We have an integrator fitting out a handling rig at one customer's site, a lab that picks up soft, odd-shaped goods all day, and they need an air-powered robot hand. Five digits including a thumb, twenty separately driven joints, and every joint angle reported back. The fingers should curl at least 250° in total from straight and fan sideways at least 12° each way, at 120°/s per curling joint and 60°/s sideways. Each fingertip has to hold 0.1 kg with the finger out straight. If air or power drops out, the hand must let go by itself.

It goes on a small arm, so keep it under 750 g. With everything straight, it can be 280 mm from wrist edge to middle fingertip and 240 mm across with the thumb. The integrator will machine a flat adapter for the arm to our drawing, and all the air comes through it. Valves stay in their cabinet: clean dry air, 0.7 MPa normally and 0.8 peak. Power is 5 V, 1 W at most, with CAN on the same cable, which ends in an M8 A-coded four-pin plug (IEC 61076-2-104). It works indoors, dry and fairly clean. Reckon on 300 closings a day, and I'd like wearing parts to last a year. Their technician must be able to change those on site with hand tools, leaving the hand on the arm.

We'd build about 20 a year. This is a premium product, so function comes before cost, but we're a small precision machine shop: no money for production tooling we can't cut ourselves, and two people at a bench to put it together.

# The design

## What a straight finger asks of its joints

Twenty joints over five digits means four each: one that spreads the digit sideways and three that curl it. I set the finger's hinges 62 and 41.5 mm apart, with the last 30.6 mm from the tip. The middle finger's spread axis stands 83 mm above the wrist edge and its root hinge 32 mm further out, so the hand is 83 + 32 + 62 + 41.5 + 30.6 = 249 mm long.

The payload sits 126 mm from the root hinge: 0.1 × 9.81 × 0.126 = 0.12 N m. The finger's own 50 g or so adds 0.04, which makes 0.16 N m. The middle joint needs about 0.07 and the end joint 0.02. With the hand on edge, the spread joint carries the load at 158 mm and needs about 0.21 N m.

## Where the air does its work

Cylinders pulling cords would have to sit behind the wrist or fill the palm, and each cord would cross the joints before its own and disturb them. A small cylinder on each joint avoids that. But on a 14 mm lever it needs a stroke of up to 22 mm for 90°, so with piston, ends and eyes it is about as long as the whole 41.5 mm middle phalanx, which has to share its length between two joints.

I therefore bridge each hinge on its back with a rubber tube that has a wire coil in its wall. The coil stops it from swelling, so air makes it longer and closes the joint. The tube bends with the finger and needs no piston seal.

## One muscle to curl, two to spread

A second muscle could open each curling joint, but that adds 15 muscles and 15 hoses, and puts them on the palm's side, in the way of the goods. One muscle is enough, because its stretched rubber pulls the finger straight. The price is that opening is weak.

Spreading needs force both ways, so each digit has two short muscles 7.5 mm either side of its spread axis. That makes 25 muscles.

A curling muscle's coil has a mean diameter of 11.8 mm: 109 mm² × 0.7 MPa = 77 N, or 1.07 N m on the 14 mm lever when straight. At full bend the rubber takes most of this. I estimate 0.20 N m left at the root, 0.12 at the middle and 0.14 at the end joint, still to be tested. A spread muscle gives 79 N × 7.5 mm = 0.59 N m centred, and an estimated 0.25 at 15°.

## Keeping a soft tube from arching away

A loaded rubber tube would sooner bow outward than push. Left bare, I estimate the root muscle at only about 0.1 N m when closed, below the 0.16 needed. An inner spring would only act like more rubber.

Instead, each end cap carries a slim blade, 5 × 2.5 mm, on the palm's side of the 10 mm bore. The two blades lie side by side, 0.4 mm apart. They are 18.5 mm long at the root and 17.5 mm elsewhere, which keeps them inside the bore of the bent muscle. An arching muscle lies against their edges. A heel beside each blade faces the other's tip at 0.3 mm and forms the back stop.

The blades hold only while pressure is limited to what the joint's torque needs at its angle. The controller must do this, or a blocked muscle slips off the tips.

In the spread joints, a plunger in a sleeve guides the short muscle and stops the joint at 16°. A longer plunger stops the thumb at 5.5° toward the fingers.

## Holding on to rubber

Each muscle ends in an inner bead, bonded into a groove behind an 11 mm collar. A soft aluminium ring is crimped to a 12.4 mm bore over it, which nips the wall to 0.7 mm, and closes round a hard rib on the cap or plug. The bond supplies the margin and needs a pull test.

At 0.8 MPa a muscle pushes its cap with 87 N, 14 mm from the screws. The narrow caps with a hose eye see roughly 140 MPa beside it and at most double at its edge: 280 MPa, against a yield of about 500 for 7075-T6. Their fatigue is to be tested with the muscle's.

## Hinges in a slim finger

Side links are 7.5 × 2 mm. Two separate headed pins make each hinge, which leaves the middle free for hoses and leads. Each pin screws into an outer link and runs in a bronze bush in the inner one. Half of 87 N on a 2 × 2.4 mm bearing is 9 MPa.

Knuckle, thumb link and fingertip have both ears in one piece. Their cap screws sit close to the ears' root, so any air beside the cap is drawn shut and grows several times over at the hinge. I set that air at 0.02 mm in all, hold each face to 0.01 mm and mask the caps' faces during anodising. Four faces can still make it 0.06 mm of air or 0.02 mm of overlap, so whether any spare cap leaves the hinge free must be worked out.

## A palm that opens

A palm milled from solid would bury 25 hoses. Two 2.28 mm plates, 23 mm apart, leave the middle open, with milled blocks between them for the spread joints. A manifold bar takes the arm's bolts, dowels, air and connector.

A thumb straight out sideways would make the hand about 258 mm wide. Leaning 45°, it gives 215 mm. Its outer joints are rolled 30° so that the tip closes toward the fingers.

## Twenty-five hoses and twenty angles

Hoses are 1.6 mm polyurethane on barbed nipples. Those of the middle and end joints pass the hinges about 4 mm behind the axis, so 90° asks only 6 mm of slack (4 × π/2). Root hoses enter through the back plate.

A magnet and Hall sensor read each joint without contact. One board per digit gathers its four sensors, and a hub board sends the angles over CAN. On the hub board the supply lead's plug has five poles and the digits' plugs four, so 5 V cannot be plugged on to the 3.3 V sensors.

## Making twenty a year

The mechanical pieces are cut from stock or formed in tools we can make:
- The plates are laser-cut and finished in a jig.
- Blocks, links, knuckles and caps are milled. The plates and blocks are 6061-T6; the knuckles, side links and caps are 7075-T6.
- Fingertips and thumb links are turned, then milled.
- Pins, bushes, plugs, rings and nipples are turned.
- The muscles are natural rubber, pressed round their coils in a split mould.

Screws, O-rings, magnets, hoses, leads and the M8 socket are bought.

## Building it and changing a muscle

Each muscle is bonded and crimped to its ends on the bench, and is the spare part. A digit is built from its spread block outward. The manifold goes on the back plate, then the five digits, hoses and plugs. The palm plate closes the hand and is the service cover.

A curling muscle comes out with its caps after four screws, once hoses and leads are drawn out of them. For a root muscle the digit comes off the plates first, because the next finger leaves a key too little room beside the screws. For a spread muscle, the digit comes off the plates and its root muscle off the digit; then two pins and four set screws free the pair. The back plate keeps the hand on the arm.

## Check against the brief

- Twenty driven joints: met, 5 × 4, each with its own air. Each has its own sensor too; that all angles are reported is to be tested.
- Length and width: met, 249 of 280 mm and 215 of 240 mm straight.
- Mass: about 600 g estimated, to be weighed.
- Curl: the fingers' joints allow 285°; that air drives them all the way is to be tested.
- Fanning: the fingers' joints allow 15° each way, to be tested under air. Toward a neighbour that stands still the target is missed, since straight fingers touch at about 4°. The controller must keep them apart. Room for 12° takes three times their 8 mm gap and makes the hand 215 + 3 × 16 = 263 mm wide, so I ask the buyer: is it enough that a finger gets there when its neighbour turns along? The model that follows still has the 8 mm gap.
- Fingertip load: to be tested. A load on the palm side needs 0.16 of 0.20 N m, on edge 0.21 of 0.25. A load on the back of the finger is missed: only rubber resists it, and the finger sags. Rubber tight enough to hold it would leave only 0.20 − 0.16 = 0.04 N m to close the root joint, so each curling joint takes a catch that holds it straight until the muscle, which has 1.07 N m there at 0.7 MPa, pushes it free. With a load on the palm side the root joint needs 0.16 + 0.16 = 0.32 N m for that, more than the 0.20 to which the controller holds it for the blades' sake. The controller must therefore allow more pressure while the joint is caught, and whether the blades hold the muscle then is to be tested. Room for one in the slim links must still be shown. Does the buyer need this load held palm down? Neither the catches nor the longer muscles asked for under wear are in the model that follows, and both points, like the fanning, must be settled before its release.
- Speed: to be tested, above all venting through 0.45 mm nipple bores.
- Letting go without air or power: the rubber opens the hand once it is vented, so the cabinet's valves must vent when power or the air supply fails; the time is to be tested.
- 5 V, 1 W: to be measured.
- Flat adapter with all the air through it, and M8 connection: met, with 25 sealed ports for 25 muscles and a four-pole A-coded socket.
- Wear: 300 a day on 250 working days is 75,000 closings a year. I expect 10,000 to 100,000 from a muscle, so a year is doubtful and needs a fatigue test, which must also show the bushes' wear. Most of that range falls short, so the muscles must be longer and stretch less. The hand has 280 − 249 = 31 mm to add to the 85 mm of a finger's three muscles; the test must show whether that is enough. With all of it the spread joint needs 0.21 × (158 + 31)/158 = 0.25 N m on edge, which is all it has at 15°, and the root joint up to 0.16 × (126 + 31)/126 = 0.20 N m, all it is allowed. That leaves no margin, so the spread muscles must be longer too, within the same 31 mm, and the root's blades bear more pressure, and the fingertip load must be tested on the longer finger.
- Service on the arm with hand tools: met for the muscles, which hex keys of 0.9 to 2 mm free while the manifold stays on the arm. A worn bush is changed with the link, fingertip or knuckle in which it is bonded.
- Environment: met for a dry, clean room only; the joints have no seals. The customer's is only fairly clean, so the fatigue test must include dust.
- Cost: not costed.
- Twenty a year, two people at a bench: that is 20 × 25 = 500 muscles to mould, bond and crimp, besides spares; the hours must be timed on the first hand.

design.py (build123d, millimetres) builds the pieces and their assembly, and ends with product, the parts list, where each made piece names the folder of its shop programs. Its other words: bodies: what moves as one, the first standing still; joins: how the copies of a body hold; joints: a tree, each at 0 in the pose drawn; stops: copies that meet at the end of a range; springs: their two ends; cables: drawn only; order: each copy with the way it comes from, and how far; show: about six seconds of the product at work; stands: false if it is held, hung or bolted down; mounted: what a wall, door or bench holds; yearly: how many are made in a year; spec: the ratings, loads, sizes and flows of such a product; drives: what moves each axis; tools: tool points with their payload; tolerances: datums, sizes and fits that matter, by piece. Part 1 of 2:

FILE: design.py
"""Five-finger pneumatic hand with 20 axes.

Each bending joint is bridged on its back by a rubber muscle in which a wire coil is embedded: air makes it longer, not
thicker, and bends the joint; the rubber draws it straight again. A slim blade on each cap stands on the palm's side of the bore and ends
short of the bent muscle's back: the muscle bends clear of the two, and lies on their edges when a load makes it arch out.
The bead of each end is bonded in its cap's groove, under a ring that is crimped on to the cap's rib.
Two short muscles side by side in the palm spread each digit; their plugs telescope, which guides the rubber and stops the joint.
A digit's frame has z along it, x across it and -y toward the back of the hand.
"""
import math

from build123d import *

# Palm
GAP, PLATE = 23, 2.28                      # between the plates, and their stock thickness
FINGER_PITCH = 31.2
PIVOT_HEIGHTS = {"index": 67.5, "middle": 83, "ring": 72.5, "little": 46.3}     # spread axes above the wrist edge
PIVOTS = {name: ((k - 1) * FINGER_PITCH, z) for k, (name, z) in enumerate(PIVOT_HEIGHTS.items())}
THUMB_PIVOT, THUMB_LEAN, THUMB_ROLL = (-25.5, 14.5), 45, 30
PALM_LEFT, PALM_RIGHT, WRIST_R = -45.2, 77, 17
BACK_EDGE, PALM_EDGE = 10, 26.6            # the plates' edges beyond a finger's spread axis
ELBOW_NOTCH = (13, 2.6)                    # width and depth of the room in which a root elbow swings
THUMB_BACK_EDGE, THUMB_BACK_SIDE = 6, 10.8
THUMB_BACK_FLARE = 1.7                     # the side edge falls away, to stay 2 clear of the root muscle at the spread's stop
THUMB_PALM_EDGE, THUMB_PALM_SIDE, THUMB_KNEE, THUMB_WEB = 14, 13, 36, (14.5, 53)
SCREW_HALF, SCREW_ROWS = 8.7, (-11.5, -19.5)                                    # four plate screws to each finger
ROW_SHIFT = {"index": 3.3, "middle": 3.3, "ring": 1, "little": 1}               # the rear row stands clear of the thumb
THUMB_BLIND = (-2.5, -12)                  # this screw stands beside the thumb block's pocket
THUMB_SCREWS = [(-SCREW_HALF, 0), (SCREW_HALF, 0), THUMB_BLIND, (10, -12)]
PLATE_SCREW, PLATE_CORE, PLATE_HOLE, PLATE_SINK = 2.5, 2.05, 2.7, 5.6
BLIND_TAP, BLIND_DRILL = 4.5, 5.3          # blind holes of the plate screws

# Digit, from the spread axis outward
ROOT = 32                                  # spread axis to root hinge
FIRST, THUMB_FIRST, MIDDLE = 62, 51.5, 41.5
LONG, SHORT = 16.5, 13.5                   # hinge to cap screws: root and middle joints, end joint
DOME_D, DOME_CENTRE = 16.6, 22.3
DOME_BORE = (6, 9)                         # lightening hole
LINK_W, LINK_T = 7.5, 2
LAND, RIB, CAP_PLAY = 1.2, 2.5, 0.05       # a cap is keyed between two lands: their height, a short one's length, the play
FORK_PLAY, FORK_BAND = 0.02, 0.01          # across a cap in a one-piece fork, whose ears its screws would draw in; each flank is held to the band either way
BENDS = {"root": 90, "middle": 105, "end": 90}
STOP_AT = LINK_W / 2 + 0.2                 # hinge to an outer link's land, which stops the inner link 2 to 3 degrees past its range
STOP_ROOF = BENDS["middle"] - 90
INNER = 10                                 # between the inner links
BUSH_D, BUSH_FLANGE, BUSH_FLANGE_T, SIDE_PLAY = 3, 5, 0.4, 0.075
OUTER = INNER + 2 * (LINK_T + BUSH_FLANGE_T + SIDE_PLAY)
PIN_D, PIN_L, PIN_THREAD, PIN_HEAD, PIN_KEY = 2, 6, 3, (4.5, 0.8), (1.5, 1.2)   # head: across and high; key: across flats and deep
FINE = {3: (0.35, 2.5, 0.9), 4: (0.5, 3.3, 0.9)}      # fine threads: pitch, and the relief's diameter and width
RUN = 0.03                                 # a pin's play in its greased bush
BOND, GLUE = 0.03, 0.05                    # gaps for retaining compound, which also seals the air ways, and for adhesive or silver solder
LINK_SCREW, LINK_CORE, LINK_HOLE, LINK_TAP = 2, 1.6, 2.2, 3.5
LEAD_IN = 0.3

# Muscles
LEVER = 14                                 # muscle axis behind the hinge axes
TUBE_D, TUBE_BORE, SPREAD_BORE = 13, 10, 11.4
BENDING_WIRE, SPREAD_WIRE = (0.2, 11.8, 1), (0.2, 12, 0.6)                      # a coil's wire, mean diameter and pitch
BEAD_W, BEAD_GRIP = 1.3, 0.2               # inside each end; it is bonded in a groove, and over three times as thick as the gap it would have to pass
BENDING_GROOVE, SPREAD_GROOVE, GROOVE_W = 7.6, 8.6, 1.4
COLLAR_D, COLLAR_W = 11, 0.6
CUFF = GROOVE_W                            # of each end has no wire; the coil's closed end turns lie under the ring
RING_D, RING_BORE, RING_W = 13.7, 12.4, 2.3                                     # as crimped: it nips the rubber on the collar to 0.7
RING_BLANK = (14.35, 13.2)                 # as turned: it slides over the muscle
LOCK_RIB, LOCK_W, RING_TAIL = 0.3, 0.4, 0.3                                     # widths: an end's rib, the groove behind it, and the ring's tail in that groove
CAP_D, CAP_T, CAP_FILLET, BAR_T = 13, 2.6, 2.4, 4
DIE_ROOM = 12.3                            # radius round a ring that is kept free for the crimping die
BLADE_W, BLADE_T, BLADE_R, BLADE_PLAY = 5, 2.5, 1.2, 0.4                        # width, thickness, edge radius, and the gap between the two
BLADE_AT, BLADE_EDGE = (BLADE_T + BLADE_PLAY) / 2, 4.6                          # from the muscle's axis: sideways to its middle, and to its edge on the palm's side
BLADE_L = {"root": 18.5, "middle": 17.5, "end": 17.5}                           # from the collar; it stays inside the bore of a muscle that is bent to the joint's stop
BLADE_ARC, BLADE_TIP = 11, 1.3             # its back falls away to a tip on the palm's side
HEEL_AT = (-1.3, 2.7)                      # a heel beside each blade faces the other's tip: the centre of its round corner, which stays off the rubber
BLADE_GAP = 0.3                            # tip to heel; they meet if the joint is pushed 1.6 degrees back
CAP_SEAT = CAP_T - BAR_T / 2               # from a cap's screws to the seat on which its spigot stands
SPIGOT_FACE = LOCK_W + LOCK_RIB            # from that seat to the muscle
SPIGOT_L = SPIGOT_FACE + GROOVE_W + COLLAR_W
ELBOW_D, ELBOW_L, PORT = 5.5, 4.6, 2.4
STEM_D, STEM_L, AIR_D, AIR_L = 3, 4, 1.2, 7
PIPE_D, PIPE_RISE, PIPE_RUN, PIPE_R, PIPE_SEAT = 2.5, 11.5, 26, 5, 0.3
PIPE_SWIVEL = {"index": (10, -10, 10), "middle": (10, -10, 10), "ring": (-10, 10, -10), "little": (10, -10, 10), "thumb": (0, -10, -10)}
HOSE_D, HOSE_HOLE, LEAD_D = 1.6, 2.5, 1
NIPPLE_SEAT, NIPPLE_STEM, NIPPLE_L, NIPPLE_COLLAR = 1.5, 2.5, 3.5, (2.2, 0.5)   # the seat is also the pipe's bore, whose end is drilled to size
NIPPLE_BORE, NIPPLE_THROAT = 0.45, 0.8                                          # in the barb and in the stem
BARB_TIP, BARB_D, BARB_NECK, BARB_AT = 0.9, 1.3, 1.1, 2.2                       # for polyurethane hose 1.6 x 1
WAY_D, WAY_Y = 3.8, -3.5                   # a cap's closed eye for the hoses
EYE_D, EYE_Y = 2.9, -1                     # its eye for the leads; the two overlap, so that a plug passes edgewise
SLEEVE_D = 3                               # a slit silicone sleeve, pressed into that eye, grips one lead or two
PALM_WAY_D, PALM_WAY_Y = 5, -2.9           # the passage in knuckle and block, which lets a plug through
THUMB_WAY, THUMB_WAY_D = (-0.7, -2.6), 6   # the same through the thumb link's twist

# Spread joint
SPREAD_HALF, BLOCK_HALF = 7.5, 14
KNUCKLE_FACE, KNUCKLE_H, KNUCKLE_CORNER = 10, 15, 2
KNUCKLE_SHOULDER = ROOT - LONG - BAR_T / 2
LUG_W, LUG_FILLET, NOSE, NOSE_R = 6, 2.4, 5.7, 4
CHEEKS = KNUCKLE_H + 2 * (BUSH_FLANGE_T + SIDE_PLAY)
CHEEK_T = (GAP - CHEEKS) / 2
PIVOT_D, PIVOT_THREAD, PIVOT_HEAD, PIVOT_KEY, PIVOT_SINK = 3, 4, (6, 1), (2, 1.5), (6.1, 1.1)
PIVOT_BUSH, PIVOT_FLANGE = 4, 5.5
BLOCK_FLOOR, BLOCK_WALL, BLOCK_BACK, BLOCK_SLOT = -6.5, 3, -22.5, 13
BLOCK_CORNER = (5, 9)                      # across and along: the rear corner is cut off, where the closing thumb passes
PLUG_SEAT_D, PLUG_SEAT, PLUG_STEM = 3.4, 3, 2.8
RING_ROOM = 14.2                           # round a blind plug, the lugs' fillets are cut back for its ring
SET_SCREW_AT, SET_SCREW_L = (KNUCKLE_FACE + KNUCKLE_SHOULDER) / 2, 5            # locks a blind plug in the knuckle
BLOCK_SCREW_AT, BLOCK_SCREW_SINK = BLOCK_FLOOR - BLOCK_WALL / 2, 4              # another locks an inlet plug in the block, from the palm's side
GUIDE_BORE, GUIDE_RIM = 9.8, 0.3           # a blind plug's collar runs on inside the muscle as a sleeve, to a rim just short of the spread axis
PLUNGER_D, PLUNGER_KNEE, PLUNGER_TIP = 8.6, 0.9, 6.6                            # an inlet plug's plunger in that sleeve; it tapers from its knee on
SPREAD_RANGE, SPREAD_STOP = 15, 16         # at the stop a plunger bears on its sleeve's floor
THUMB_RANGE, THUMB_STOP = 5, 5.5           # toward the fingers; the thumb's plunger on that side is longer
THUMB_FRONT, THUMB_END = 3.2, -17.5
THUMB_POCKET = (11, 12, -2.2)              # height, length and floor of the room, open at the rear, in which the thumb's hoses turn
THUMB_POCKET_AT = BLOCK_FLOOR - BLOCK_WALL - THUMB_POCKET[1] / 2
THUMB_PASSAGE = 5                          # depth of the way from the block's floor into that room
THUMB_FEED, THUMB_FEED_D, THUMB_FEED_SEAT = -11, 0.8, 2.7                       # cross hole to the thumb's outer spread muscle, and its nipple's seat
BOSS_D, BOSS_H, BOSS_HOLE = 7, 2.5, 7.2

# Wrist manifold and electrics
MANIFOLD_AT, MANIFOLD_L, MANIFOLD_T = (36.5, 10.5), 78, 10
MANIFOLD_SCREWS = (-22.5, -7.5, 7.5, 22.5)
FOOT_L, FOOT_T, FOOT_HOLE = 6.5, 5, 4.3    # at each end; a standoff in the back plate locates it and takes its screw
FOOT_SCREW, STANDOFF_D, STANDOFF_L, STANDOFF_SEAT = 3, 4.2, 4, (5.4, 1.1)
PORTS_X, PORT_COLUMN, PORT_ROW, PORT_Y = -6.5, 3.75, 2.15, -3
PORT_ORDER = ("thumb", "index", "middle", "little", "ring")
PORT_PATTERN = {"root": (0, -2), "end": (1, -1), "middle": (0, 0), "right": (1, 1), "left": (0, 2)}      # column and row
SEAL_BORE, SEAL_CORD, SEAL_SEAT = 2, 0.75, (3.4, 0.6)                           # O-ring 2 x 0.75, squeezed by 20%; its bore stays as wide as the port
THUMB_SEAT = PLUG_STEM + SEAL_SEAT[1]      # one more is squeezed between the thumb's outer inlet plug and the floor of its seat
ARM_PITCH, ARM_SCREW, ARM_DOWEL = (45, 15), 4, 3                                # four M4 round the ports, and two holes 3 H7 for ISO 2338 pins
MAGNET_D, MAGNET_L, SENSOR_PIN_L = 1, 3, 8                                      # bonded in the tip of a longer, non-magnetic pin: 4 to 9 mT at its sensor
SPREAD_MAGNET, MAGNET_SEAT, MAGNET_Y = 2, 2.1, (GAP - CHEEK_T) / 2              # 2 x 2, in the nose of the palm's cheek: 25 mT at its sensor
SENSOR_L, SENSOR_W, SENSOR_T, SENSOR_GAP, SENSOR_PLUG = 8.5, 7.5, 0.8, 2.8, 6.2
SENSOR_AT = 1.3                            # hinge to the board, which overhangs its land toward the magnet
SPREAD_BOARD = ((0, 3), (3.3, 11), (SENSOR_L, 11))                              # corners of one half
SPREAD_BOARD_AT, SPREAD_PLUGS = NOSE + 0.5, {"loom": -3.9, "hub": 7.1}
HUB_AT, HUB_L, HUB_W, HUB_T, HUB_R, HUB_HOLES = (24.5, 36), 43, 24, 1, 2, (36, 17)
HUB_PLUGS = {"supply": (10, -1.5), "thumb": (-18, 0), "index": (-9, 8.5), "middle": (0, 8.5), "ring": (9, 8.5), "little": (18, 0)}
SPACER_D, SPACER_L = 4, 3
SOCKET_X = 26
SOCKET_THREAD, SOCKET_PITCH, SOCKET_FLANGE, SOCKET_FACE, SOCKET_TAIL, SOCKET_CUP = 10, 0.75, 13, 3, 12, 3   # M8 A-coded, IEC 61076-2-104; hexagon flange

UP = (Align.CENTER, Align.CENTER, Align.MIN)
DOWN = (Align.CENTER, Align.CENTER, Align.MAX)
LEFT, RIGHT, BACK, FRONT, WRIST, TIP = (-1, 0, 0), (1, 0, 0), (0, -1, 0), (0, 1, 0), (0, 0, -1), (0, 0, 1)
LEAN = math.radians(THUMB_LEAN)
WRIST_CUT = -THUMB_PIVOT[1] / math.cos(LEAN)           # where the wrist edge crosses the thumb's axis


def on_thumb(across, along):
    """A point of the thumb's frame on the plates."""
    return (THUMB_PIVOT[0] + across * math.cos(LEAN) - along * math.sin(LEAN), THUMB_PIVOT[1] + across * math.sin(LEAN) + along * math.cos(LEAN))


def rounded(corners):
    """A face through corners (x, y, radius)."""
    with BuildSketch(mode=Mode.PRIVATE) as sketch:
        Polygon(*[c[:2] for c in corners], align=None)
        for x, y, r in corners:
            if r:
                fillet(sketch.vertices().sort_by_distance((x, y, 0))[0], r)
    return sketch.sketch


def hole(plane, spots, d, depth, point=0, lead=0):
    """Holes into the part being built, from a plane against its normal. point: the drill's angle in a blind hole; lead: chamfer at the mouth."""
    for x, y in spots:
        with Locations(plane * Pos(x, y)):
            Cylinder(d / 2, depth, align=DOWN, mode=Mode.SUBTRACT)
            if lead:
                Cone(d / 2, d / 2 + lead, lead, align=DOWN, mode=Mode.SUBTRACT)
        if point:
            with Locations(plane * Pos(x, y, -depth)):
                Cone(0, d / 2, d / 2 / math.tan(math.radians(point / 2)), align=DOWN, mode=Mode.SUBTRACT)


def facing(normal, distance):
    """The plane of a face that looks along an axis; its x is the piece's x, or y on a face that looks along x."""
    return Plane(Vector(normal) * distance, x_dir=(0, 1, 0) if normal[0] else (1, 0, 0), z_dir=normal)


def block_screws(shift):
    return [(side * SCREW_HALF + dx, z) for z, dx in zip(SCREW_ROWS, (0, shift)) for side in (-1, 1)]


PLATE_SCREWS = [(x + dx, z + dz) for name, (x, z) in PIVOTS.items() for dx, dz in block_screws(ROW_SHIFT[name])] + [on_thumb(*s) for s in THUMB_SCREWS]
WRIST_SCREWS = [(MANIFOLD_AT[0] + x, MANIFOLD_AT[1] + MANIFOLD_T / 2) for x in MANIFOLD_SCREWS]
HUB_SCREWS = [(HUB_AT[0] + i * HUB_HOLES[0] / 2, HUB_AT[1] + j * HUB_HOLES[1] / 2) for i in (-1, 1) for j in (-1, 1)]
FEET = [side * (MANIFOLD_L - FOOT_L) / 2 for side in (-1, 1)]
STANDOFFS = [(MANIFOLD_AT[0] + x, MANIFOLD_AT[1] + MANIFOLD_T / 2) for x in FEET]
PORTS = {(name, hose): (PORTS_X + (2 * k + column - 4.5) * PORT_COLUMN, PORT_Y + row * PORT_ROW)
         for k, name in enumerate(PORT_ORDER) for hose, (column, row) in PORT_PATTERN.items()}
ARM_BOLTS = [(PORTS_X + i * ARM_PITCH[0] / 2, j * ARM_PITCH[1] / 2) for i in (-1, 1) for j in (-1, 1)]
ARM_DOWELS = [(PORTS_X + i * ARM_PITCH[0] / 2, 0) for i in (-1, 1)]
HOSE_HOLES = {name: (x + math.copysign(5, PIPE_SWIVEL[name][0]), z + BLOCK_BACK - (1.65 if name == "little" else 3.5))
              for name, (x, z) in PIVOTS.items()} | {"thumb": (0, 8)}           # the root hoses' way into the palm
THUMB_CORNER = (on_thumb(-BLOCK_HALF, WRIST_CUT + BLOCK_HALF)[0], 0)


def elbow_notch(name):
    x, z = PIVOTS[name]
    (w, depth), edge = ELBOW_NOTCH, z + BACK_EDGE
    return [(x + w / 2 + 1, edge, 1), (x + w / 2 - 1, edge - depth, 1), (x - w / 2 + 1, edge - depth, 1), (x - w / 2 - 1, edge, 1)]


def make_back_plate():
    edge = {name: z + BACK_EDGE for name, z in PIVOT_HEIGHTS.items()}
    side, flare = (on_thumb(THUMB_BACK_SIDE + more, THUMB_BACK_EDGE) for more in (0, THUMB_BACK_FLARE))
    outline = rounded([
        (*THUMB_CORNER, 1), (PALM_RIGHT, 0, WRIST_R), (PALM_RIGHT, edge["little"], 6), *elbow_notch("little"), (50, edge["little"], 4),
        (47.3, edge["ring"] - 15, 15), (41.5, edge["ring"], 3), *elbow_notch("ring"), (20.5, edge["ring"], 4), (13.5, edge["middle"], 8), *elbow_notch("middle"),
        (-12, edge["middle"], 5), (-17, edge["index"], 5), *elbow_notch("index"), (PALM_LEFT, edge["index"], 5.5),
        (PALM_LEFT, flare[1] + flare[0] - PALM_LEFT, 3), (*side, 1), (*on_thumb(-BLOCK_HALF, THUMB_BACK_EDGE), 1)])
    with BuildPart() as plate:
        extrude(outline, PLATE)
        with Locations(*[(x, y, PLATE) for x, y in PLATE_SCREWS]):
            CounterSinkHole(PLATE_HOLE / 2, PLATE_SINK / 2, counter_sink_angle=90)
        with Locations(THUMB_PIVOT):
            Hole(BOSS_HOLE / 2)
        hole(facing(TIP, PLATE), HOSE_HOLES.values(), HOSE_HOLE, PLATE, lead=LEAD_IN)
        hole(facing(WRIST, 0), [(x, -y) for x, y in HOSE_HOLES.values()], HOSE_HOLE, PLATE, lead=LEAD_IN)
        hole(facing(WRIST, 0), [(x, -y) for x, y in STANDOFFS], *STANDOFF_SEAT)
    return plate.part


def make_palm_plate():
    """Each lobe falls away toward the next finger, so that a closed finger can still spread"""
    index, middle, ring, little = (z + PALM_EDGE for z in PIVOT_HEIGHTS.values())
    web = on_thumb(*THUMB_WEB)
    outline = rounded([
        (*THUMB_CORNER, 1), (PALM_RIGHT, 0, WRIST_R), (PALM_RIGHT, little - 3, 8), (68, little, 20), (56, little, 20), (45.5, little - 4, 2),
        (38, ring, 7), (25, ring, 20), (14.5, ring - 4, 2), (10, middle, 7), (-9.5, middle, 7), (-14.5, index - 4, 2), (-25, index, 20), (PALM_LEFT + 1, index, 10),
        (PALM_LEFT, web[1] - web[0] + PALM_LEFT, 4), (*web, 3), (*on_thumb(THUMB_PALM_SIDE, THUMB_KNEE), 20),
        (*on_thumb(THUMB_PALM_SIDE, THUMB_PALM_EDGE), 2), (*on_thumb(-BLOCK_HALF, THUMB_PALM_EDGE), 1)])
    with BuildPart() as plate:
        extrude(outline, PLATE)
        with Locations(*[Pos(x, y) * Rot(180, 0, 0) for x, y in PLATE_SCREWS + WRIST_SCREWS]):
            CounterSinkHole(PLATE_HOLE / 2, PLATE_SINK / 2, counter_sink_angle=90)
        with Locations(*HUB_SCREWS):
            Hole(LINK_SCREW / 2)
    return plate.part


BACK_FACE, PALM_FACE = facing(BACK, GAP / 2), facing(FRONT, GAP / 2)            # of a block, under the two plates
PLUG_SPOTS = [(-SPREAD_HALF, 0), (SPREAD_HALF, 0)]


def blind_threads(face, spots, point=140):
    hole(face, spots, PLATE_SCREW, BLIND_TAP)
    hole(face, spots, PLATE_CORE, BLIND_DRILL, point=point)


def core(thread):
    """The drill for a fine thread."""
    return round(thread - FINE[thread][0], 2)


def block_outline(corner, *rear):
    """From a front corner on the right round the nose to the left one, and on through the rear corners."""
    centre = Vector(0, NOSE - NOSE_R)
    reach = Vector(BLOCK_HALF, corner) - centre
    turn = math.atan2(reach.Y, reach.X) + math.acos(NOSE_R / reach.length)
    x, y = NOSE_R * math.cos(turn), centre.Y + NOSE_R * math.sin(turn)
    with BuildSketch(mode=Mode.PRIVATE) as outline:
        with BuildLine():
            ThreePointArc((x, y), (0, NOSE), (-x, y))
            Polyline((-x, y), (-BLOCK_HALF, corner), *rear, (BLOCK_HALF, corner), (x, y))
        make_face()
    return outline.sketch


def pivot_holes(sunk):
    """Threads for the two spread pins, room for the heads on the sunk faces, and the seat of the sensor's magnet."""
    hole(BACK_FACE, [(0, 0)], PIVOT_THREAD, GAP)
    for face in sunk:
        hole(face, [(0, 0)], *PIVOT_SINK)
    hole(facing(TIP, NOSE), [(0, MAGNET_Y)], SPREAD_MAGNET + GLUE, MAGNET_SEAT)


def plug_seats(depth):
    """For the two inlet plugs, each with its set screw."""
    hole(Plane.XY.offset(BLOCK_FLOOR), PLUG_SPOTS, PLUG_SEAT_D, depth, lead=LEAD_IN)
    spots = [(x, -BLOCK_SCREW_AT) for x, _ in PLUG_SPOTS]
    hole(PALM_FACE, spots, LINK_SCREW, GAP / 2)
    hole(PALM_FACE, spots, LINK_HOLE, BLOCK_SCREW_SINK)


def spread_block(shift):
    """H-shaped: cheeks for the spread pivot in front, a wall for the two muscles, rails for the plates behind."""
    across, along = BLOCK_CORNER
    outline = block_outline(BLOCK_FLOOR, (-BLOCK_HALF, BLOCK_BACK + along), (-BLOCK_HALF + across, BLOCK_BACK), (BLOCK_HALF, BLOCK_BACK))
    with BuildPart() as block:
        extrude(Plane.XZ * outline, GAP / 2, both=True)
        with Locations((0, 0, BLOCK_FLOOR)):
            Box(3 * BLOCK_HALF, CHEEKS, GAP, align=UP, mode=Mode.SUBTRACT)
        with Locations((0, 0, BLOCK_FLOOR - BLOCK_WALL)):
            Box(3 * BLOCK_HALF, BLOCK_SLOT, GAP, align=DOWN, mode=Mode.SUBTRACT)
        hole(BACK_FACE, block_screws(shift), PLATE_SCREW, GAP)
        pivot_holes([BACK_FACE, PALM_FACE])
        plug_seats(BLOCK_WALL)
        hole(Plane.XY.offset(BLOCK_FLOOR), [(0, PALM_WAY_Y)], PALM_WAY_D, BLOCK_WALL)
    return block.part


def make_inner_spread_block():
    return spread_block(ROW_SHIFT["index"])


def make_outer_spread_block():
    return spread_block(ROW_SHIFT["little"])


def make_thumb_block():
    height, length, floor = THUMB_POCKET
    outline = block_outline(THUMB_FRONT, (-BLOCK_HALF, WRIST_CUT + BLOCK_HALF), (WRIST_CUT - THUMB_END, THUMB_END), (BLOCK_HALF, THUMB_END))
    with BuildPart() as block:
        extrude(Plane.XZ * outline, GAP / 2, both=True)
        with Locations((0, 0, BLOCK_FLOOR)):
            Box(3 * BLOCK_HALF, CHEEKS, GAP, align=UP, mode=Mode.SUBTRACT)
        with BuildSketch(Plane.YZ.offset(floor)):
            with Locations((0, THUMB_POCKET_AT)):
                RectangleRounded(height, length, LUG_FILLET)
        extrude(amount=2 * BLOCK_HALF, mode=Mode.SUBTRACT)
        hole(BACK_FACE, [spot for spot in THUMB_SCREWS if spot != THUMB_BLIND], PLATE_SCREW, GAP)
        blind_threads(BACK_FACE, [THUMB_BLIND])
        blind_threads(PALM_FACE, [(THUMB_BLIND[0], -THUMB_BLIND[1])])
        pivot_holes([PALM_FACE])
        plug_seats(THUMB_SEAT)
        hole(Plane.XY.offset(BLOCK_FLOOR), [(0, PALM_WAY_Y)], PALM_WAY_D, THUMB_PASSAGE, point=140)
        hole(Plane.XY.offset(BLOCK_FLOOR), PLUG_SPOTS[:1], THUMB_FEED_D, BLOCK_FLOOR - THUMB_FEED, point=140)
        hole(Plane.YZ.offset(floor), [(0, THUMB_FEED)], THUMB_FEED_D, SPREAD_HALF + floor + LEAD_IN, point=118)
        hole(Plane.YZ.offset(floor), [(0, THUMB_FEED)], NIPPLE_SEAT, THUMB_FEED_SEAT, point=118)
    return block.part


def make_wrist_manifold():
    """Screwed to both plates. The arm's flat adapter reaches in between them, stands on two dowels and is bolted on to the 25 O-rings."""
    top, face = facing(TIP, MANIFOLD_T), facing(WRIST, 0)
    with BuildPart() as bar:
        with BuildSketch():
            RectangleRounded(MANIFOLD_L, GAP, 1)
            with Locations(*[(x, FOOT_T) for x in FEET]):
                Rectangle(FOOT_L, GAP, mode=Mode.SUBTRACT)
        extrude(amount=MANIFOLD_T)
        hole(top, PORTS.values(), NIPPLE_SEAT, MANIFOLD_T)
        hole(face, [(x, -y) for x, y in PORTS.values()], *SEAL_SEAT)
        hole(face, ARM_BOLTS, ARM_SCREW, MANIFOLD_T)
        hole(face, ARM_DOWELS, ARM_DOWEL, MANIFOLD_T, lead=LEAD_IN)
        hole(face, [(SOCKET_X, 0)], SOCKET_THREAD, MANIFOLD_T)
        hole(BACK_FACE, [(x, MANIFOLD_T / 2) for x in FEET], FOOT_HOLE, FOOT_T, lead=LEAD_IN)
        blind_threads(PALM_FACE, [(x, -MANIFOLD_T / 2) for x in MANIFOLD_SCREWS], point=118)
    return bar.part


def ears(hinge, shoulder, cap=INNER, bore=BUSH_D, eye=SENSOR_GAP):
    """The two links of a fork, from its shoulder to the hinge. A cap of that width is keyed between the shoulder and two lands; eye: hinge to land."""
    way = math.copysign(1, hinge - shoulder)
    start, end = shoulder + way * (BAR_T + CAP_PLAY), hinge - way * eye
    with BuildPart(mode=Mode.PRIVATE) as pair:
        with BuildSketch(Plane.YZ):
            with Locations((0, (hinge + shoulder) / 2)):
                Rectangle(LINK_W, abs(hinge - shoulder))
            with Locations((0, hinge)):
                Circle(LINK_W / 2)
            with Locations((0, shoulder + way * BAR_T / 2)):
                Circle(LINK_HOLE / 2, mode=Mode.SUBTRACT)
        extrude(amount=cap / 2 + LINK_T, both=True)
        Box(cap + FORK_PLAY, 2 * LINK_W, 4 * FIRST, mode=Mode.SUBTRACT)
        with Locations((0, 0, hinge)):
            Box(cap + CAP_PLAY, 2 * LINK_W, 2 * LINK_W, mode=Mode.SUBTRACT)
        with Locations(*[(side * cap / 2, 0, (start + end) / 2) for side in (-1, 1)]):
            Box(2 * LAND, LINK_W, abs(end - start))
        for side in (LEFT, RIGHT):
            hole(facing(side, cap / 2 + LINK_T), [(0, side[0] * hinge)], bore, LINK_T, lead=LEAD_IN)
    return pair.part


def knuckle_side():
    """The lug and the bar, seen from the back."""
    shoulder, corner, lug = KNUCKLE_SHOULDER, KNUCKLE_CORNER, LUG_W / 2
    with BuildSketch(mode=Mode.PRIVATE) as side:
        add(rounded([(-lug, 0, 0), (lug, 0, 0), (lug, KNUCKLE_FACE, LUG_FILLET), (BLOCK_HALF, KNUCKLE_FACE, 0), (BLOCK_HALF, shoulder - corner, 0), (BLOCK_HALF - corner, shoulder, 0),
                     (corner - BLOCK_HALF, shoulder, 0), (-BLOCK_HALF, shoulder - corner, 0), (-BLOCK_HALF, KNUCKLE_FACE, 0), (-lug, KNUCKLE_FACE, LUG_FILLET)]))
        Circle(lug)
    return side.sketch


def make_knuckle():
    """Turns on the spread axis and carries the root hinge."""
    shoulder = KNUCKLE_SHOULDER
    with BuildPart() as knuckle:
        extrude(Plane.XZ * knuckle_side(), KNUCKLE_H / 2, both=True)
        with Locations((0, 0, KNUCKLE_FACE)):
            Box(2 * BLOCK_HALF, KNUCKLE_H - 2 * LINK_T, GAP, align=DOWN, mode=Mode.SUBTRACT)
        add(ears(ROOT, shoulder, OUTER, PIN_THREAD, STOP_AT))
        hole(Plane.XY.offset(shoulder), [(0, PALM_WAY_Y)], PALM_WAY_D, shoulder - KNUCKLE_FACE)
        hole(facing(WRIST, LUG_FILLET - KNUCKLE_FACE), PLUG_SPOTS, RING_ROOM, LUG_FILLET)
        hole(facing(WRIST, -KNUCKLE_FACE), PLUG_SPOTS, PLUG_SEAT_D, PLUG_SEAT, lead=LEAD_IN)
        hole(facing(BACK, KNUCKLE_H / 2), [(x, SET_SCREW_AT) for x, _ in PLUG_SPOTS], LINK_SCREW, KNUCKLE_H / 2)
        for side in (BACK, FRONT):
            hole(facing(side, KNUCKLE_H / 2), [(0, 0)], PIVOT_BUSH, LINK_T, lead=LEAD_IN)
    return knuckle.part


def grooves(length, first, second):
    """From and to along a link, for its two caps; the play lies toward the hinges."""
    return [(first - BAR_T / 2 - CAP_PLAY, first + BAR_T / 2), (length - second - BAR_T / 2, length - second + BAR_T / 2 + CAP_PLAY)]


def roof(y):
    """How far from the middle hinge its stop lies, at a place across the link."""
    return (STOP_AT + abs(y) * math.sin(math.radians(STOP_ROOF))) / math.cos(math.radians(STOP_ROOF))


def land_ends(start, end, peaked=False):
    """The two ends of a land, each a line of points across the link."""
    r = LINK_W / 2
    return [[(roof(y), y) for y in (r, 0, -r)] if peaked else [(start, r), (start, -r)], [(end, -r), (end, r)]]


FIRST_LANDS = [land_ends(SENSOR_GAP, LONG + BAR_T / 2 + RIB), land_ends(FIRST - LONG - BAR_T / 2 - RIB, FIRST - SENSOR_GAP)]
MIDDLE_LANDS = [land_ends(STOP_AT, MIDDLE - STOP_AT, peaked=True)]


def side_link(length, first, second, bore, lands):
    """Lies flat on its outer face, from one hinge along x to the next; first, second: hinge to cap screw at each end."""
    with BuildPart() as link:
        with BuildSketch():
            with Locations((length / 2, 0)):
                SlotCenterToCenter(length, LINK_W)
        extrude(amount=LINK_T)
        with BuildSketch(Plane.XY.offset(LINK_T)):
            for start, end in lands:
                Polygon(*start, *end, align=None)
            for start, end in grooves(length, first, second):
                with Locations(((start + end) / 2, 0)):
                    Rectangle(end - start, LINK_W, mode=Mode.SUBTRACT)
        extrude(amount=LAND)
        hole(facing(WRIST, 0), [(0, 0), (length, 0)], bore, LINK_T, lead=LEAD_IN)
        hole(Plane.XY.offset(LINK_T), [(first, 0), (length - second, 0)], LINK_HOLE, LINK_T)
    return link.part


def make_first_link():
    return side_link(FIRST, LONG, LONG, BUSH_D, FIRST_LANDS)


def make_middle_link():
    return side_link(MIDDLE, LONG, SHORT, PIN_THREAD, MIDDLE_LANDS)


def make_thumb_link():
    """Its far fork is turned about the thumb's axis, so that the tip closes toward the fingers."""
    shoulder = LONG + BAR_T / 2
    with BuildPart() as link:
        with Locations((0, 0, shoulder)):
            Cylinder(DOME_D / 2, THUMB_FIRST - 2 * shoulder, align=UP)
        add(ears(0, shoulder))
        add(ears(THUMB_FIRST, THUMB_FIRST - shoulder).rotate(Axis.Z, -THUMB_ROLL))
        hole(facing(TIP, THUMB_FIRST - shoulder), [THUMB_WAY], THUMB_WAY_D, THUMB_FIRST - 2 * shoulder)
    return link.part


def make_fingertip():
    shoulder, r = SHORT + BAR_T / 2, DOME_D / 2
    with BuildPart() as tip:
        with BuildSketch(Plane.XZ):
            with BuildLine():
                Polyline((0, DOME_CENTRE + r), (0, shoulder), (r, shoulder), (r, DOME_CENTRE))
                RadiusArc((r, DOME_CENTRE), (0, DOME_CENTRE + r), -r)
            make_face()
        revolve(axis=Axis.Z)
        add(ears(0, shoulder))
        hole(facing(WRIST, -shoulder), [(0, 0)], *DOME_BORE, point=140)
    return tip.part


def turned(*profile):
    """A piece turned about z through corners (diameter, z)."""
    with BuildPart() as piece:
        with BuildSketch(Plane.XZ):
            Polygon(*[(d / 2, z) for d, z in profile], align=None)
        revolve(axis=Axis.Z)
    return piece.part


def spigot(seat, groove):
    """Corners of a muscle's end, from its seat: the groove for the ring's tail, the rib, the groove for the bead, and the collar."""
    rib, face, collar = seat + LOCK_W, seat + SPIGOT_FACE, seat + SPIGOT_FACE + GROOVE_W
    return [(RING_BORE, seat), (RING_BORE, rib), (CAP_D, rib), (CAP_D, face), (groove, face), (groove, collar), (COLLAR_D, collar), (COLLAR_D, seat + SPIGOT_L)]


def cap_outline(width):
    neck = INNER / 2
    with BuildSketch(mode=Mode.PRIVATE) as outline:
        Rectangle(width, LINK_W)
        chamfer(outline.vertices().group_by(Axis.Y)[-1], LEAD_IN)
        with Locations((0, -LEVER / 2)):
            Rectangle(2 * neck, LEVER)
        with Locations((0, -LEVER)):
            Circle(CAP_D / 2)
        fillet([v for v in outline.vertices() if abs(abs(v.X) - neck) < 0.01 and v.Y < (0 if width > INNER else -LINK_W)], CAP_FILLET)
    return outline.sketch


BLADE_NOSE = math.sqrt((BLADE_ARC - BLADE_TIP) ** 2 - (BLADE_ARC + BLADE_TIP - BLADE_W) ** 2) + BLADE_TIP      # from where the back falls away to the tip


def blade_heights(half, length):
    """From a cap's screws to its collar's top, its heel's top and its blade's tip."""
    foot = CAP_SEAT + SPIGOT_L
    return foot, 2 * half - foot - length - BLADE_GAP, foot + length


def heel_outline():
    """The blade's section, drawn out to a round corner under the other blade's tip."""
    inner, outer = BLADE_AT - BLADE_T / 2 + BLADE_R, BLADE_AT + BLADE_T / 2 - BLADE_R
    back, edge = BLADE_EDGE - BLADE_W + BLADE_R, BLADE_EDGE - BLADE_R
    with BuildSketch(mode=Mode.PRIVATE) as outline:
        Polygon((inner, back), (outer, back), (outer, edge), (inner, edge), HEEL_AT, align=None)
        offset(amount=BLADE_R)
    return outline.sketch


def blade(half, length):
    """Stands on a cap's collar, beside the muscle's axis and on the palm's side of it. Its heel is the joint's back stop."""
    foot, heel, tip = blade_heights(half, length)
    back, knee = BLADE_EDGE - BLADE_W, tip - BLADE_NOSE
    apex = (BLADE_EDGE, knee + math.sqrt(BLADE_ARC ** 2 - (BLADE_ARC - BLADE_W) ** 2))
    with BuildPart(mode=Mode.PRIVATE) as guide:
        with BuildSketch(Plane.YZ.offset(BLADE_AT - BLADE_T / 2)) as side:
            with BuildLine():
                Polyline((back, knee), (back, heel), (BLADE_EDGE, heel), apex)
                RadiusArc(apex, (back, knee), -BLADE_ARC)
            make_face()
            fillet(side.vertices().sort_by(Axis.Y)[-1], BLADE_TIP)
        extrude(amount=BLADE_T)
        fillet([e for flank in guide.faces().filter_by(Plane.YZ) for e in flank.edges().sort_by(Axis.Z)[1:]], BLADE_R)
        extrude(Plane.XY.offset(foot) * heel_outline(), heel - foot)
    return guide.part


def muscle_cap(width, half, length, inlet, eyes=True):
    """Closes and guides a muscle, and ties two links together. Its origin lies on the screws' axis; the blade points along z to the hinge."""
    with BuildPart() as cap:
        extrude(Plane.XY.offset(-BAR_T / 2) * cap_outline(width), BAR_T)
        with Locations((0, -LINK_W / 2 - LEVER, CAP_SEAT)):
            Box(2 * OUTER, 2 * LEVER, BAR_T, align=UP, mode=Mode.SUBTRACT)
        hole(facing(TIP, BAR_T / 2), [(0, -LEVER)], 2 * DIE_ROOM, BAR_T - CAP_T)
        with Locations((0, -LEVER)):
            add(turned((0, CAP_SEAT), *spigot(CAP_SEAT, BENDING_GROOVE), (0, CAP_SEAT + SPIGOT_L)))
            add(blade(half, length))
        if eyes:
            for d, y in ((WAY_D, WAY_Y), (EYE_D, EYE_Y)):
                hole(facing(WRIST, BAR_T / 2), [(0, -y)], d, BAR_T, lead=LEAD_IN)
            hole(facing(TIP, BAR_T / 2), [(0, EYE_Y)], EYE_D, BAR_T, lead=LEAD_IN)
        if inlet:
            hole(facing(WRIST, BAR_T / 2), [(0, LEVER)], STEM_D, CAP_T + SPIGOT_L + LEAD_IN, point=140, lead=LEAD_IN)
        hole(Plane.YZ.offset(width / 2), [(0, 0)], LINK_CORE, width)
        for side in (LEFT, RIGHT):
            hole(facing(side, width / 2), [(0, 0)], LINK_SCREW, LINK_TAP)
    return cap.part


CAPS = {"root inlet": (OUTER, LONG, BLADE_L["root"], True), "root blind": (INNER, LONG, BLADE_L["root"], False),
        "middle inlet": (INNER, LONG, BLADE_L["middle"], True), "middle blind": (OUTER, LONG, BLADE_L["middle"], False),
        "end inlet": (OUTER, SHORT, BLADE_L["end"], True), "end blind": (INNER, SHORT, BLADE_L["end"], False, False)}


def make_root_inlet_cap():
    return muscle_cap(*CAPS["root inlet"])


def make_root_blind_cap():
    return muscle_cap(*CAPS["root blind"])


def make_middle_inlet_cap():
    return muscle_cap(*CAPS["middle inlet"])


def make_middle_blind_cap():
    return muscle_cap(*CAPS["middle blind"])


def make_end_inlet_cap():
    return muscle_cap(*CAPS["end inlet"])


def make_end_blind_cap():
    return muscle_cap(*CAPS["end blind"])


TUBE_LENGTHS = {kind: span - 2 * SPIGOT_FACE for kind, span in (("long", 2 * (LONG - CAP_SEAT)), ("short", 2 * (SHORT - CAP_SEAT)), ("spread", KNUCKLE_FACE - BLOCK_FLOOR))}
MUSCLES = {"long": (TUBE_BORE, BENDING_GROOVE, BENDING_WIRE, 35), "short": (TUBE_BORE, BENDING_GROOVE, BENDING_WIRE, 35),
           "spread": (SPREAD_BORE, SPREAD_GROOVE, SPREAD_WIRE, 25)}             # bore, groove, coil, and the rubber's Shore A, which is held to 3 either way


def coil(kind):
    """Hard stainless wire; each tip is fused to a closed end turn."""
    wire, mean, _ = MUSCLES[kind][2]
    with BuildPart() as sleeve:
        with BuildSketch():
            Circle((mean + wire) / 2)
            Circle((mean - wire) / 2, mode=Mode.SUBTRACT)
        extrude(amount=TUBE_LENGTHS[kind] - 2 * CUFF)
    return sleeve.part


def bore_profile(kind):
    length, (bore, groove, _, _) = TUBE_LENGTHS[kind], MUSCLES[kind]
    bead = groove - BEAD_GRIP
    return [(bead, length), (bead, length - BEAD_W), (bore, length - BEAD_W), (bore, BEAD_W), (bead, BEAD_W), (bead, 0)]


def muscle_tube(kind):
    """Natural rubber, cured round its coil on a mandrel."""
    return turned((TUBE_D, 0), (TUBE_D, TUBE_LENGTHS[kind]), *bore_profile(kind))


def make_long_coil():
    return coil("long")


def make_short_coil():
    return coil("short")


def make_spread_coil():
    return coil("spread")


def make_long_muscle():
    return muscle_tube("long")


def make_short_muscle():
    return muscle_tube("short")


def make_spread_muscle():
    return muscle_tube("spread")


def threaded_shank(thread, length):
    """Corners of a fine thread and its relief, from the free end to the shoulder at z = 0."""
    _, relief, width = FINE[thread]
    return [(relief, -length), (thread, (thread - relief) / 2 - length), (thread, -width), (relief, -width), (relief, 0)]


def pin_profile(journal, length, thread, wall, head):
    """Screwed through a wall until its head bears; only the journal enters the bush."""
    (across, high), d = head, journal - RUN
    shank = threaded_shank(thread, wall)
    return [(0, -length), (d - 0.4, -length), (d, LEAD_IN - length), (d, shank[0][1]), *shank, (across, 0), (across, high - 0.2), (across - 0.4, high), (0, high)]


def bush_profile(bore, seat, flange):
    d = seat - BOND
    return [(bore, -LINK_T), (d - 0.3, -LINK_T), (d, LEAD_IN - LINK_T), (d, 0), (flange, 0), (flange, BUSH_FLANGE_T), (bore, BUSH_FLANGE_T)]

BONDED_STEM, LOCKED_STEM, PIVOT_L = STEM_D - BOND, PLUG_SEAT_D - GLUE, (GAP - KNUCKLE_H) / 2 + LINK_T
PLUG_BODY = [(LOCKED_STEM - 0.2, -PLUG_STEM), (LOCKED_STEM, 0.2 - PLUG_STEM), (LOCKED_STEM, 0), *spigot(0, SPREAD_GROOVE)]
GUIDE_TOP = KNUCKLE_FACE - GUIDE_RIM
BLIND_PLUG_PROFILE = [(0, -PLUG_STEM), *PLUG_BODY[:-1], (COLLAR_D, GUIDE_TOP - LEAD_IN), (COLLAR_D - 2 * LEAD_IN, GUIDE_TOP),
                      (GUIDE_BORE, GUIDE_TOP), (GUIDE_BORE, SPIGOT_L), (0, SPIGOT_L)]


def inlet_plug_profile(stop):
    """The plunger's end is a flat cone, which lies along the sleeve's floor when the knuckle has turned by the angle of the stop."""
    turn = math.radians(stop)
    end = [(d, (KNUCKLE_FACE - SPIGOT_L - (SPREAD_HALF + d / 2) * math.sin(turn)) / math.cos(turn) - BLOCK_FLOOR) for d in (PLUNGER_TIP, NIPPLE_SEAT)]
    return [(NIPPLE_SEAT, -PLUG_STEM), *PLUG_BODY, (PLUNGER_D, SPIGOT_L), (PLUNGER_D, PLUNGER_KNEE - BLOCK_FLOOR), *end]


INLET_PLUG_PROFILE, THUMB_PLUG_PROFILE = inlet_plug_profile(SPREAD_STOP), inlet_plug_profile(THUMB_STOP)
HINGE_PIN_PROFILE, SENSOR_PIN_PROFILE = (pin_profile(PIN_D, length, PIN_THREAD, LINK_T, PIN_HEAD) for length in (PIN_L, SENSOR_PIN_L))
SPREAD_PIN_PROFILE = pin_profile(PIVOT_D, PIVOT_L - PIVOT_SINK[1], PIVOT_THREAD, CHEEK_T - PIVOT_SINK[1], PIVOT_HEAD)
THUMB_PIVOT_PROFILE = pin_profile(PIVOT_D, PIVOT_L, PIVOT_THREAD, CHEEK_T, (BOSS_D, PLATE + BOSS_H))
BUSH_PROFILE, SPREAD_BUSH_PROFILE = bush_profile(PIN_D, BUSH_D, BUSH_FLANGE), bush_profile(PIVOT_D, PIVOT_BUSH, PIVOT_FLANGE)
ELBOW_PROFILE = [(0, -ELBOW_L), (ELBOW_D - 2 * LEAD_IN, -ELBOW_L), (ELBOW_D, LEAD_IN - ELBOW_L), (ELBOW_D, 0), (BONDED_STEM, 0), (BONDED_STEM, STEM_L - LEAD_IN),
                 (BONDED_STEM - 0.4, STEM_L), (0, STEM_L)]
NIPPLE_PROFILE = [(NIPPLE_BORE, -NIPPLE_STEM), (NIPPLE_SEAT - 0.3, -NIPPLE_STEM), (NIPPLE_SEAT - BOND, LEAD_IN - NIPPLE_STEM), (NIPPLE_SEAT - BOND, 0), (NIPPLE_COLLAR[0], 0),
                  NIPPLE_COLLAR, (BARB_NECK, NIPPLE_COLLAR[1]), (BARB_NECK, BARB_AT - 0.3), (BARB_D, BARB_AT), (BARB_TIP, NIPPLE_L), (NIPPLE_BORE, NIPPLE_L)]


def ring_blank():
    outside, bore = RING_BLANK
    return turned((bore, 0), (outside, 0), (outside, RING_W), (bore, RING_W))


def make_clamp_ring():
    """A straight die closes it on the rubber, and round the hard rib of the muscle's end, which keys it both ways."""
    face = RING_TAIL + LOCK_RIB
    return turned((RING_BORE, 0), (RING_D, 0), (RING_D, RING_W), (RING_BORE, RING_W), (RING_BORE, face), (CAP_D, face), (CAP_D, RING_TAIL), (RING_BORE, RING_TAIL))


def make_inlet_plug():
    return turned(*INLET_PLUG_PROFILE)


def make_thumb_plug():
    return turned(*THUMB_PLUG_PROFILE)


def make_blind_plug():
    return turned(*BLIND_PLUG_PROFILE)


def make_bush():
    return turned(*BUSH_PROFILE)


def make_spread_bush():
    return turned(*SPREAD_BUSH_PROFILE)


def socket_screw(profile, key, depth, pilot=False):
    """pilot: the hole that is drilled for the broach."""
    top = Plane.XY.offset(profile[-1][1])
    with BuildPart() as screw:
        add(turned(*profile))
        with BuildSketch(top):
            RegularPolygon(key / 2, 6, major_radius=False)
        extrude(amount=-depth, mode=Mode.SUBTRACT)
        if pilot:
            hole(top.offset(-depth), [(0, 0)], key - GLUE, LEAD_IN, point=140)
    return screw.part


def make_hinge_pin():
    return socket_screw(HINGE_PIN_PROFILE, *PIN_KEY, pilot=True)


def make_sensor_pin():
    """The magnet is bonded into it on the bench, and goes in and out through the bush with it."""
    with BuildPart() as pin:
        add(socket_screw(SENSOR_PIN_PROFILE, *PIN_KEY, pilot=True))
        hole(facing(WRIST, SENSOR_PIN_L), [(0, 0)], MAGNET_D + GLUE, MAGNET_L)
    return pin.part


def make_spread_pin():
    return socket_screw(SPREAD_PIN_PROFILE, *PIVOT_KEY, pilot=True)


def make_thumb_pivot():
    return socket_screw(THUMB_PIVOT_PROFILE, *PIVOT_KEY, pilot=True)


def make_hose_nipple():
    with BuildPart() as nipple:
        add(turned(*NIPPLE_PROFILE))
        hole(facing(WRIST, NIPPLE_STEM), [(0, 0)], NIPPLE_THROAT, NIPPLE_STEM, point=140)
    return nipple.part


def make_elbow():
    with BuildPart() as elbow:
        add(turned(*ELBOW_PROFILE))
        hole(Plane.XY.offset(STEM_L), [(0, 0)], AIR_D, AIR_L, point=118)
        hole(Plane.XZ.offset(ELBOW_D / 2), [(0, -PORT)], PIPE_D + GLUE, ELBOW_D / 2 - PIPE_SEAT)
    return elbow.part


def make_air_pipe():
    """Silver-soldered into the elbow; it turns toward the wrist and ends in a hose nipple."""
    with BuildPart() as pipe:
        with BuildLine():
            FilletPolyline((0, -PIPE_SEAT, 0), (0, -PIPE_RISE, 0), (0, -PIPE_RISE, -PIPE_RUN), radius=PIPE_R)
        with BuildSketch(Plane.XZ.offset(PIPE_SEAT)):
            Circle(PIPE_D / 2)
            Circle(NIPPLE_SEAT / 2, mode=Mode.SUBTRACT)
        sweep()
    return pipe.part


def sensor_board():
    with BuildPart() as board:
        with BuildSketch():
            with Locations((SENSOR_L / 2, 0)):
                Rectangle(SENSOR_L, SENSOR_W)
        extrude(amount=SENSOR_T)
    return board.part


def make_root_sensor_board():
    return sensor_board()


def make_middle_sensor_board():
    return sensor_board()


def make_end_sensor_board():
    return sensor_board()


SPREAD_BOARD_CORNERS = [(x, -y) for x, y in SPREAD_BOARD] + list(SPREAD_BOARD[::-1])


def make_spread_sensor_board():
    with BuildPart() as board:
        with BuildSketch():
            Polygon(*SPREAD_BOARD_CORNERS, align=None)
        extrude(amount=SENSOR_T)
    return board.part


def make_hub_board():
    with BuildPart() as board:
        with BuildSketch():
            RectangleRounded(HUB_L, HUB_W, HUB_R)
            with GridLocations(*HUB_HOLES, 2, 2):
                Circle(LINK_HOLE / 2, mode=Mode.SUBTRACT)
        extrude(amount=HUB_T)
    return board.part


# Bought parts

def cap_screw(length):                     # ISO 4762 M2; all screws and pins are set with medium threadlocker
    return socket_screw([(0, -length), (1.5, -length), (2, 0.25 - length), (2, 0), (3.8, 0), (3.8, 1.8), (3.5, 2), (0, 2)], 1.5, 1.1)


def make_link_screw():
    return cap_screw(5)


def make_hub_screw():
    return cap_screw(6)


def make_plate_screw():                    # ISO 10642 M2.5 x 6
    return socket_screw([(0, -6), (2, -6), (2.5, -5.75), (2.5, -1.55), (5.6, 0), (0, 0)], 1.5, 1.1)


def make_foot_screw():                     # ISO 4762 M3 x 5
    return socket_screw([(0, -5), (2.3, -5), (3, -4.65), (3, 0), (5.5, 0), (5.5, 2.7), (5, 3), (0, 3)], 2.5, 1.6)


def make_set_screw():                      # ISO 4026 M2 x 5
    return socket_screw([(0, -SET_SCREW_L), (1.5, -SET_SCREW_L), (2, 0.25 - SET_SCREW_L), (2, 0), (0, 0)], 0.9, 1.5)


def make_standoff():
    """Its head is clinched into a blind seat, so that the plate's outside stays plain."""
    (seat, depth), bore = STANDOFF_SEAT, FOOT_SCREW
    head = seat + 0.02
    return turned((0, -depth), (head, -depth), (head, 0), (STANDOFF_D, 0), (STANDOFF_D, STANDOFF_L), (bore, STANDOFF_L), (bore, -0.5), (0, -0.5))


def make_port_seal():
    with BuildPart() as seal:
        Torus((SEAL_BORE + SEAL_CORD) / 2, SEAL_CORD / 2)
    return seal.part


def make_spread_magnet():
    d = SPREAD_MAGNET
    return turned((0, 0), (d - 0.4, 0), (d, 0.2), (d, d - 0.2), (d - 0.4, d), (0, d))


def make_magnet():
    d, length = MAGNET_D, MAGNET_L
    return turned((0, 0), (d - 0.2, 0), (d, 0.1), (d, length - 0.1), (d - 0.2, length), (0, length))


def sleeve(leads):
    return turned((leads * LEAD_D, 0), (SLEEVE_D, 0), (SLEEVE_D, BAR_T), (leads * LEAD_D, BAR_T))


def make_lead_sleeve():
    return sleeve(1)


def make_loom_sleeve():
    return sleeve(2)


def make_spacer():
    return turned((LINK_HOLE, 0), (SPACER_D, 0), (SPACER_D, SPACER_L), (LINK_HOLE, SPACER_L))


def make_wrist_socket():
    with BuildPart() as socket:
        with BuildSketch():
            RegularPolygon(SOCKET_FLANGE / 2, 6, major_radius=False, rotation=30)
            Circle(SOCKET_THREAD / 2, mode=Mode.SUBTRACT)
        extrude(amount=SOCKET_FACE)
        add(turned((0, -SOCKET_TAIL), (SOCKET_THREAD, -SOCKET_TAIL), (SOCKET_THREAD, SOCKET_FACE), (8, SOCKET_FACE), (8, -4), (5.4, -4), (5.4, 2.5), (0, 2.5)))
        with Locations((0, 0, -SOCKET_TAIL)), PolarLocations(1.75, 4, 45):
            Cylinder(0.7, SOCKET_CUP, align=DOWN)
        with Locations((0, 0, 2.5)), PolarLocations(1.75, 4, 45):
            Cylinder(0.5, 6, align=DOWN, mode=Mode.SUBTRACT)
    return socket.part


# Where everything sits

DIGITS = [*PIVOTS, "thumb"]
SPREAD = {name: Pos(x, 0, z) for name, (x, z) in PIVOTS.items()} | {"thumb": Pos(THUMB_PIVOT[0], 0, THUMB_PIVOT[1]) * Rot(0, -THUMB_LEAN, 0)}
HINGES = {}                                # the frames of the root, middle and end hinge
for name in DIGITS:
    root = SPREAD[name] * Pos(0, 0, ROOT)
    middle = root * (Pos(0, 0, THUMB_FIRST) * Rot(0, 0, -THUMB_ROLL) if name == "thumb" else Pos(0, 0, FIRST))
    HINGES[name] = (root, middle, middle * Pos(0, 0, MIDDLE))
HALVES = (LONG, LONG, SHORT)
JOINTS = [(HINGES[name][k], HALVES[k], PIPE_SWIVEL[name][k]) for name in DIGITS for k in range(3)]
FLIP = Rot(0, 180, 0)
ACROSS = (Rot(0, -90, 0), Rot(0, 90, 0))   # z to the left, z to the right
THROUGH = (Rot(90, 0, 0), Rot(-90, 0, 0))  # z to the back, z to the palm
FLAT = Rot(90, 0, 0)                       # plates and hub board: their y is the hand's z


def lower_cap(hinge, half):
    return hinge * Pos(0, 0, -half)


def upper_cap(hinge, half):
    return hinge * Pos(0, 0, half) * FLIP


def elbow_place(hinge, half):
    return hinge * Pos(0, -LEVER, -half - BAR_T / 2)


def pipe_place(hinge, half, swivel):
    return elbow_place(hinge, half) * Pos(0, 0, -PORT) * Rot(0, -swivel, 0)


def link_places(hinge, inside):
    return [hinge * Plane((side * (inside / 2 + LINK_T), 0, 0), x_dir=(0, 0, 1), z_dir=(-side, 0, 0)).location for side in (-1, 1)]


def ring_places(tube, length):
    return [end * Pos(0, 0, -LOCK_RIB - RING_TAIL) for end in (tube, tube * Pos(0, 0, length) * FLIP)]


def cap_widths(k):
    """The lower and the upper cap of a digit's root, middle or end joint."""
    return (INNER, OUTER) if k == 1 else (OUTER, INNER)


def tube_place(hinge, half):
    return hinge * Pos(0, -LEVER, CAP_SEAT + SPIGOT_FACE - half)


def sensor_place(hinge, k):
    way = -1 if k == 1 else 1              # always on the inner link's land
    return hinge * Plane((INNER / 2 - LAND, 0, way * SENSOR_AT), x_dir=(0, 0, way), z_dir=(-1, 0, 0)).location


LEAD_CAPS, LOOM_CAPS = ((0, -1), (1, 1), (2, -1)), ((0, 1), (1, -1))            # joint and side of the caps that one lead passes, and two


def sleeve_place(name, k, way):
    return HINGES[name][k] * Pos(0, EYE_Y, way * HALVES[k] - BAR_T / 2)


def tube_kind(half):
    return "long" if half == LONG else "short"


def pipe_end(hinge, half, swivel):
    return pipe_place(hinge, half, swivel) * Pos(0, -PIPE_RISE, -PIPE_RUN) * FLIP


def feed_place(name, x):
    """The nipple of a spread muscle sits in its inlet plug, or for the thumb's outer one in the block's cross hole."""
    if name == "thumb" and x < 0:
        return SPREAD[name] * Pos(THUMB_POCKET[2], 0, THUMB_FEED) * ACROSS[1]
    return SPREAD[name] * Pos(x, 0, BLOCK_FLOOR - PLUG_STEM) * FLIP


SPREAD_TUBES = [SPREAD[name] * Pos(x, 0, BLOCK_FLOOR + SPIGOT_FACE) for name in DIGITS for x, _ in PLUG_SPOTS]
SPREAD_SENSOR = Plane((0, KNUCKLE_H / 2, SPREAD_BOARD_AT), x_dir=TIP, z_dir=FRONT).location
MANIFOLD = Pos(MANIFOLD_AT[0], 0, MANIFOLD_AT[1])
NIPPLES = {port: MANIFOLD * Pos(x, y, MANIFOLD_T) for port, (x, y) in PORTS.items()}
HUB = Pos(HUB_AT[0], GAP / 2 - SPACER_L, HUB_AT[1]) * FLAT

if __name__ == "__main__":
    inner_block, outer_block, knuckle = make_inner_spread_block(), make_outer_spread_block(), make_knuckle()
    first_link, middle_link, fingertip = make_first_link(), make_middle_link(), make_fingertip()
    root_inlet, middle_inlet, end_inlet, inlet_plug = make_root_inlet_cap(), make_middle_inlet_cap(), make_end_inlet_cap(), make_inlet_plug()
    root_blind, middle_blind, end_blind, blind_plug = make_root_blind_cap(), make_middle_blind_cap(), make_end_blind_cap(), make_blind_plug()
    long_muscle, short_muscle, spread_muscle, ring = make_long_muscle(), make_short_muscle(), make_spread_muscle(), make_clamp_ring()
    long_coil, short_coil, spread_coil = make_long_coil(), make_short_coil(), make_spread_coil()
    elbow, pipe, nipple, seal = make_elbow(), make_air_pipe(), make_hose_nipple(), make_port_seal()
    bush, pin, sensor_pin, magnet = make_bush(), make_hinge_pin(), make_sensor_pin(), make_magnet()
    lead_sleeve, loom_sleeve = make_lead_sleeve(), make_loom_sleeve()
    spread_bush, spread_pin, spread_magnet = make_spread_bush(), make_spread_pin(), make_spread_magnet()
    root_sensor, middle_sensor, end_sensor, spread_sensor = make_root_sensor_board(), make_middle_sensor_board(), make_end_sensor_board(), make_spread_sensor_board()
    link_screw, plate_screw, hub_screw, spacer = make_link_screw(), make_plate_screw(), make_hub_screw(), make_spacer()
    set_screw, foot_screw, standoff = make_set_screw(), make_foot_screw(), make_standoff()
    assembly = Compound(children=[
        Pos(0, -GAP / 2, 0) * FLAT * make_back_plate(),  # Back plate-1
        Pos(0, GAP / 2 + PLATE, 0) * FLAT * make_palm_plate(),  # Palm plate-1
        MANIFOLD * make_wrist_manifold(),  # Wrist manifold-1
        MANIFOLD * Pos(SOCKET_X, 0, 0) * FLIP * make_wrist_socket(),  # Wrist socket-1
        *[MANIFOLD * Pos(x, y, SEAL_SEAT[1] - SEAL_CORD / 2) * seal for x, y in PORTS.values()],  # Port seal
        SPREAD["thumb"] * Pos(-SPREAD_HALF, 0, BLOCK_FLOOR - THUMB_SEAT + SEAL_SEAT[1] / 2) * seal,  # Port seal-26
        *[Pos(x, -GAP / 2, z) * THROUGH[1] * standoff for x, z in STANDOFFS],  # Standoff
        *[Pos(x, FOOT_T - GAP / 2, z) * THROUGH[1] * foot_screw for x, z in STANDOFFS],  # Foot screw
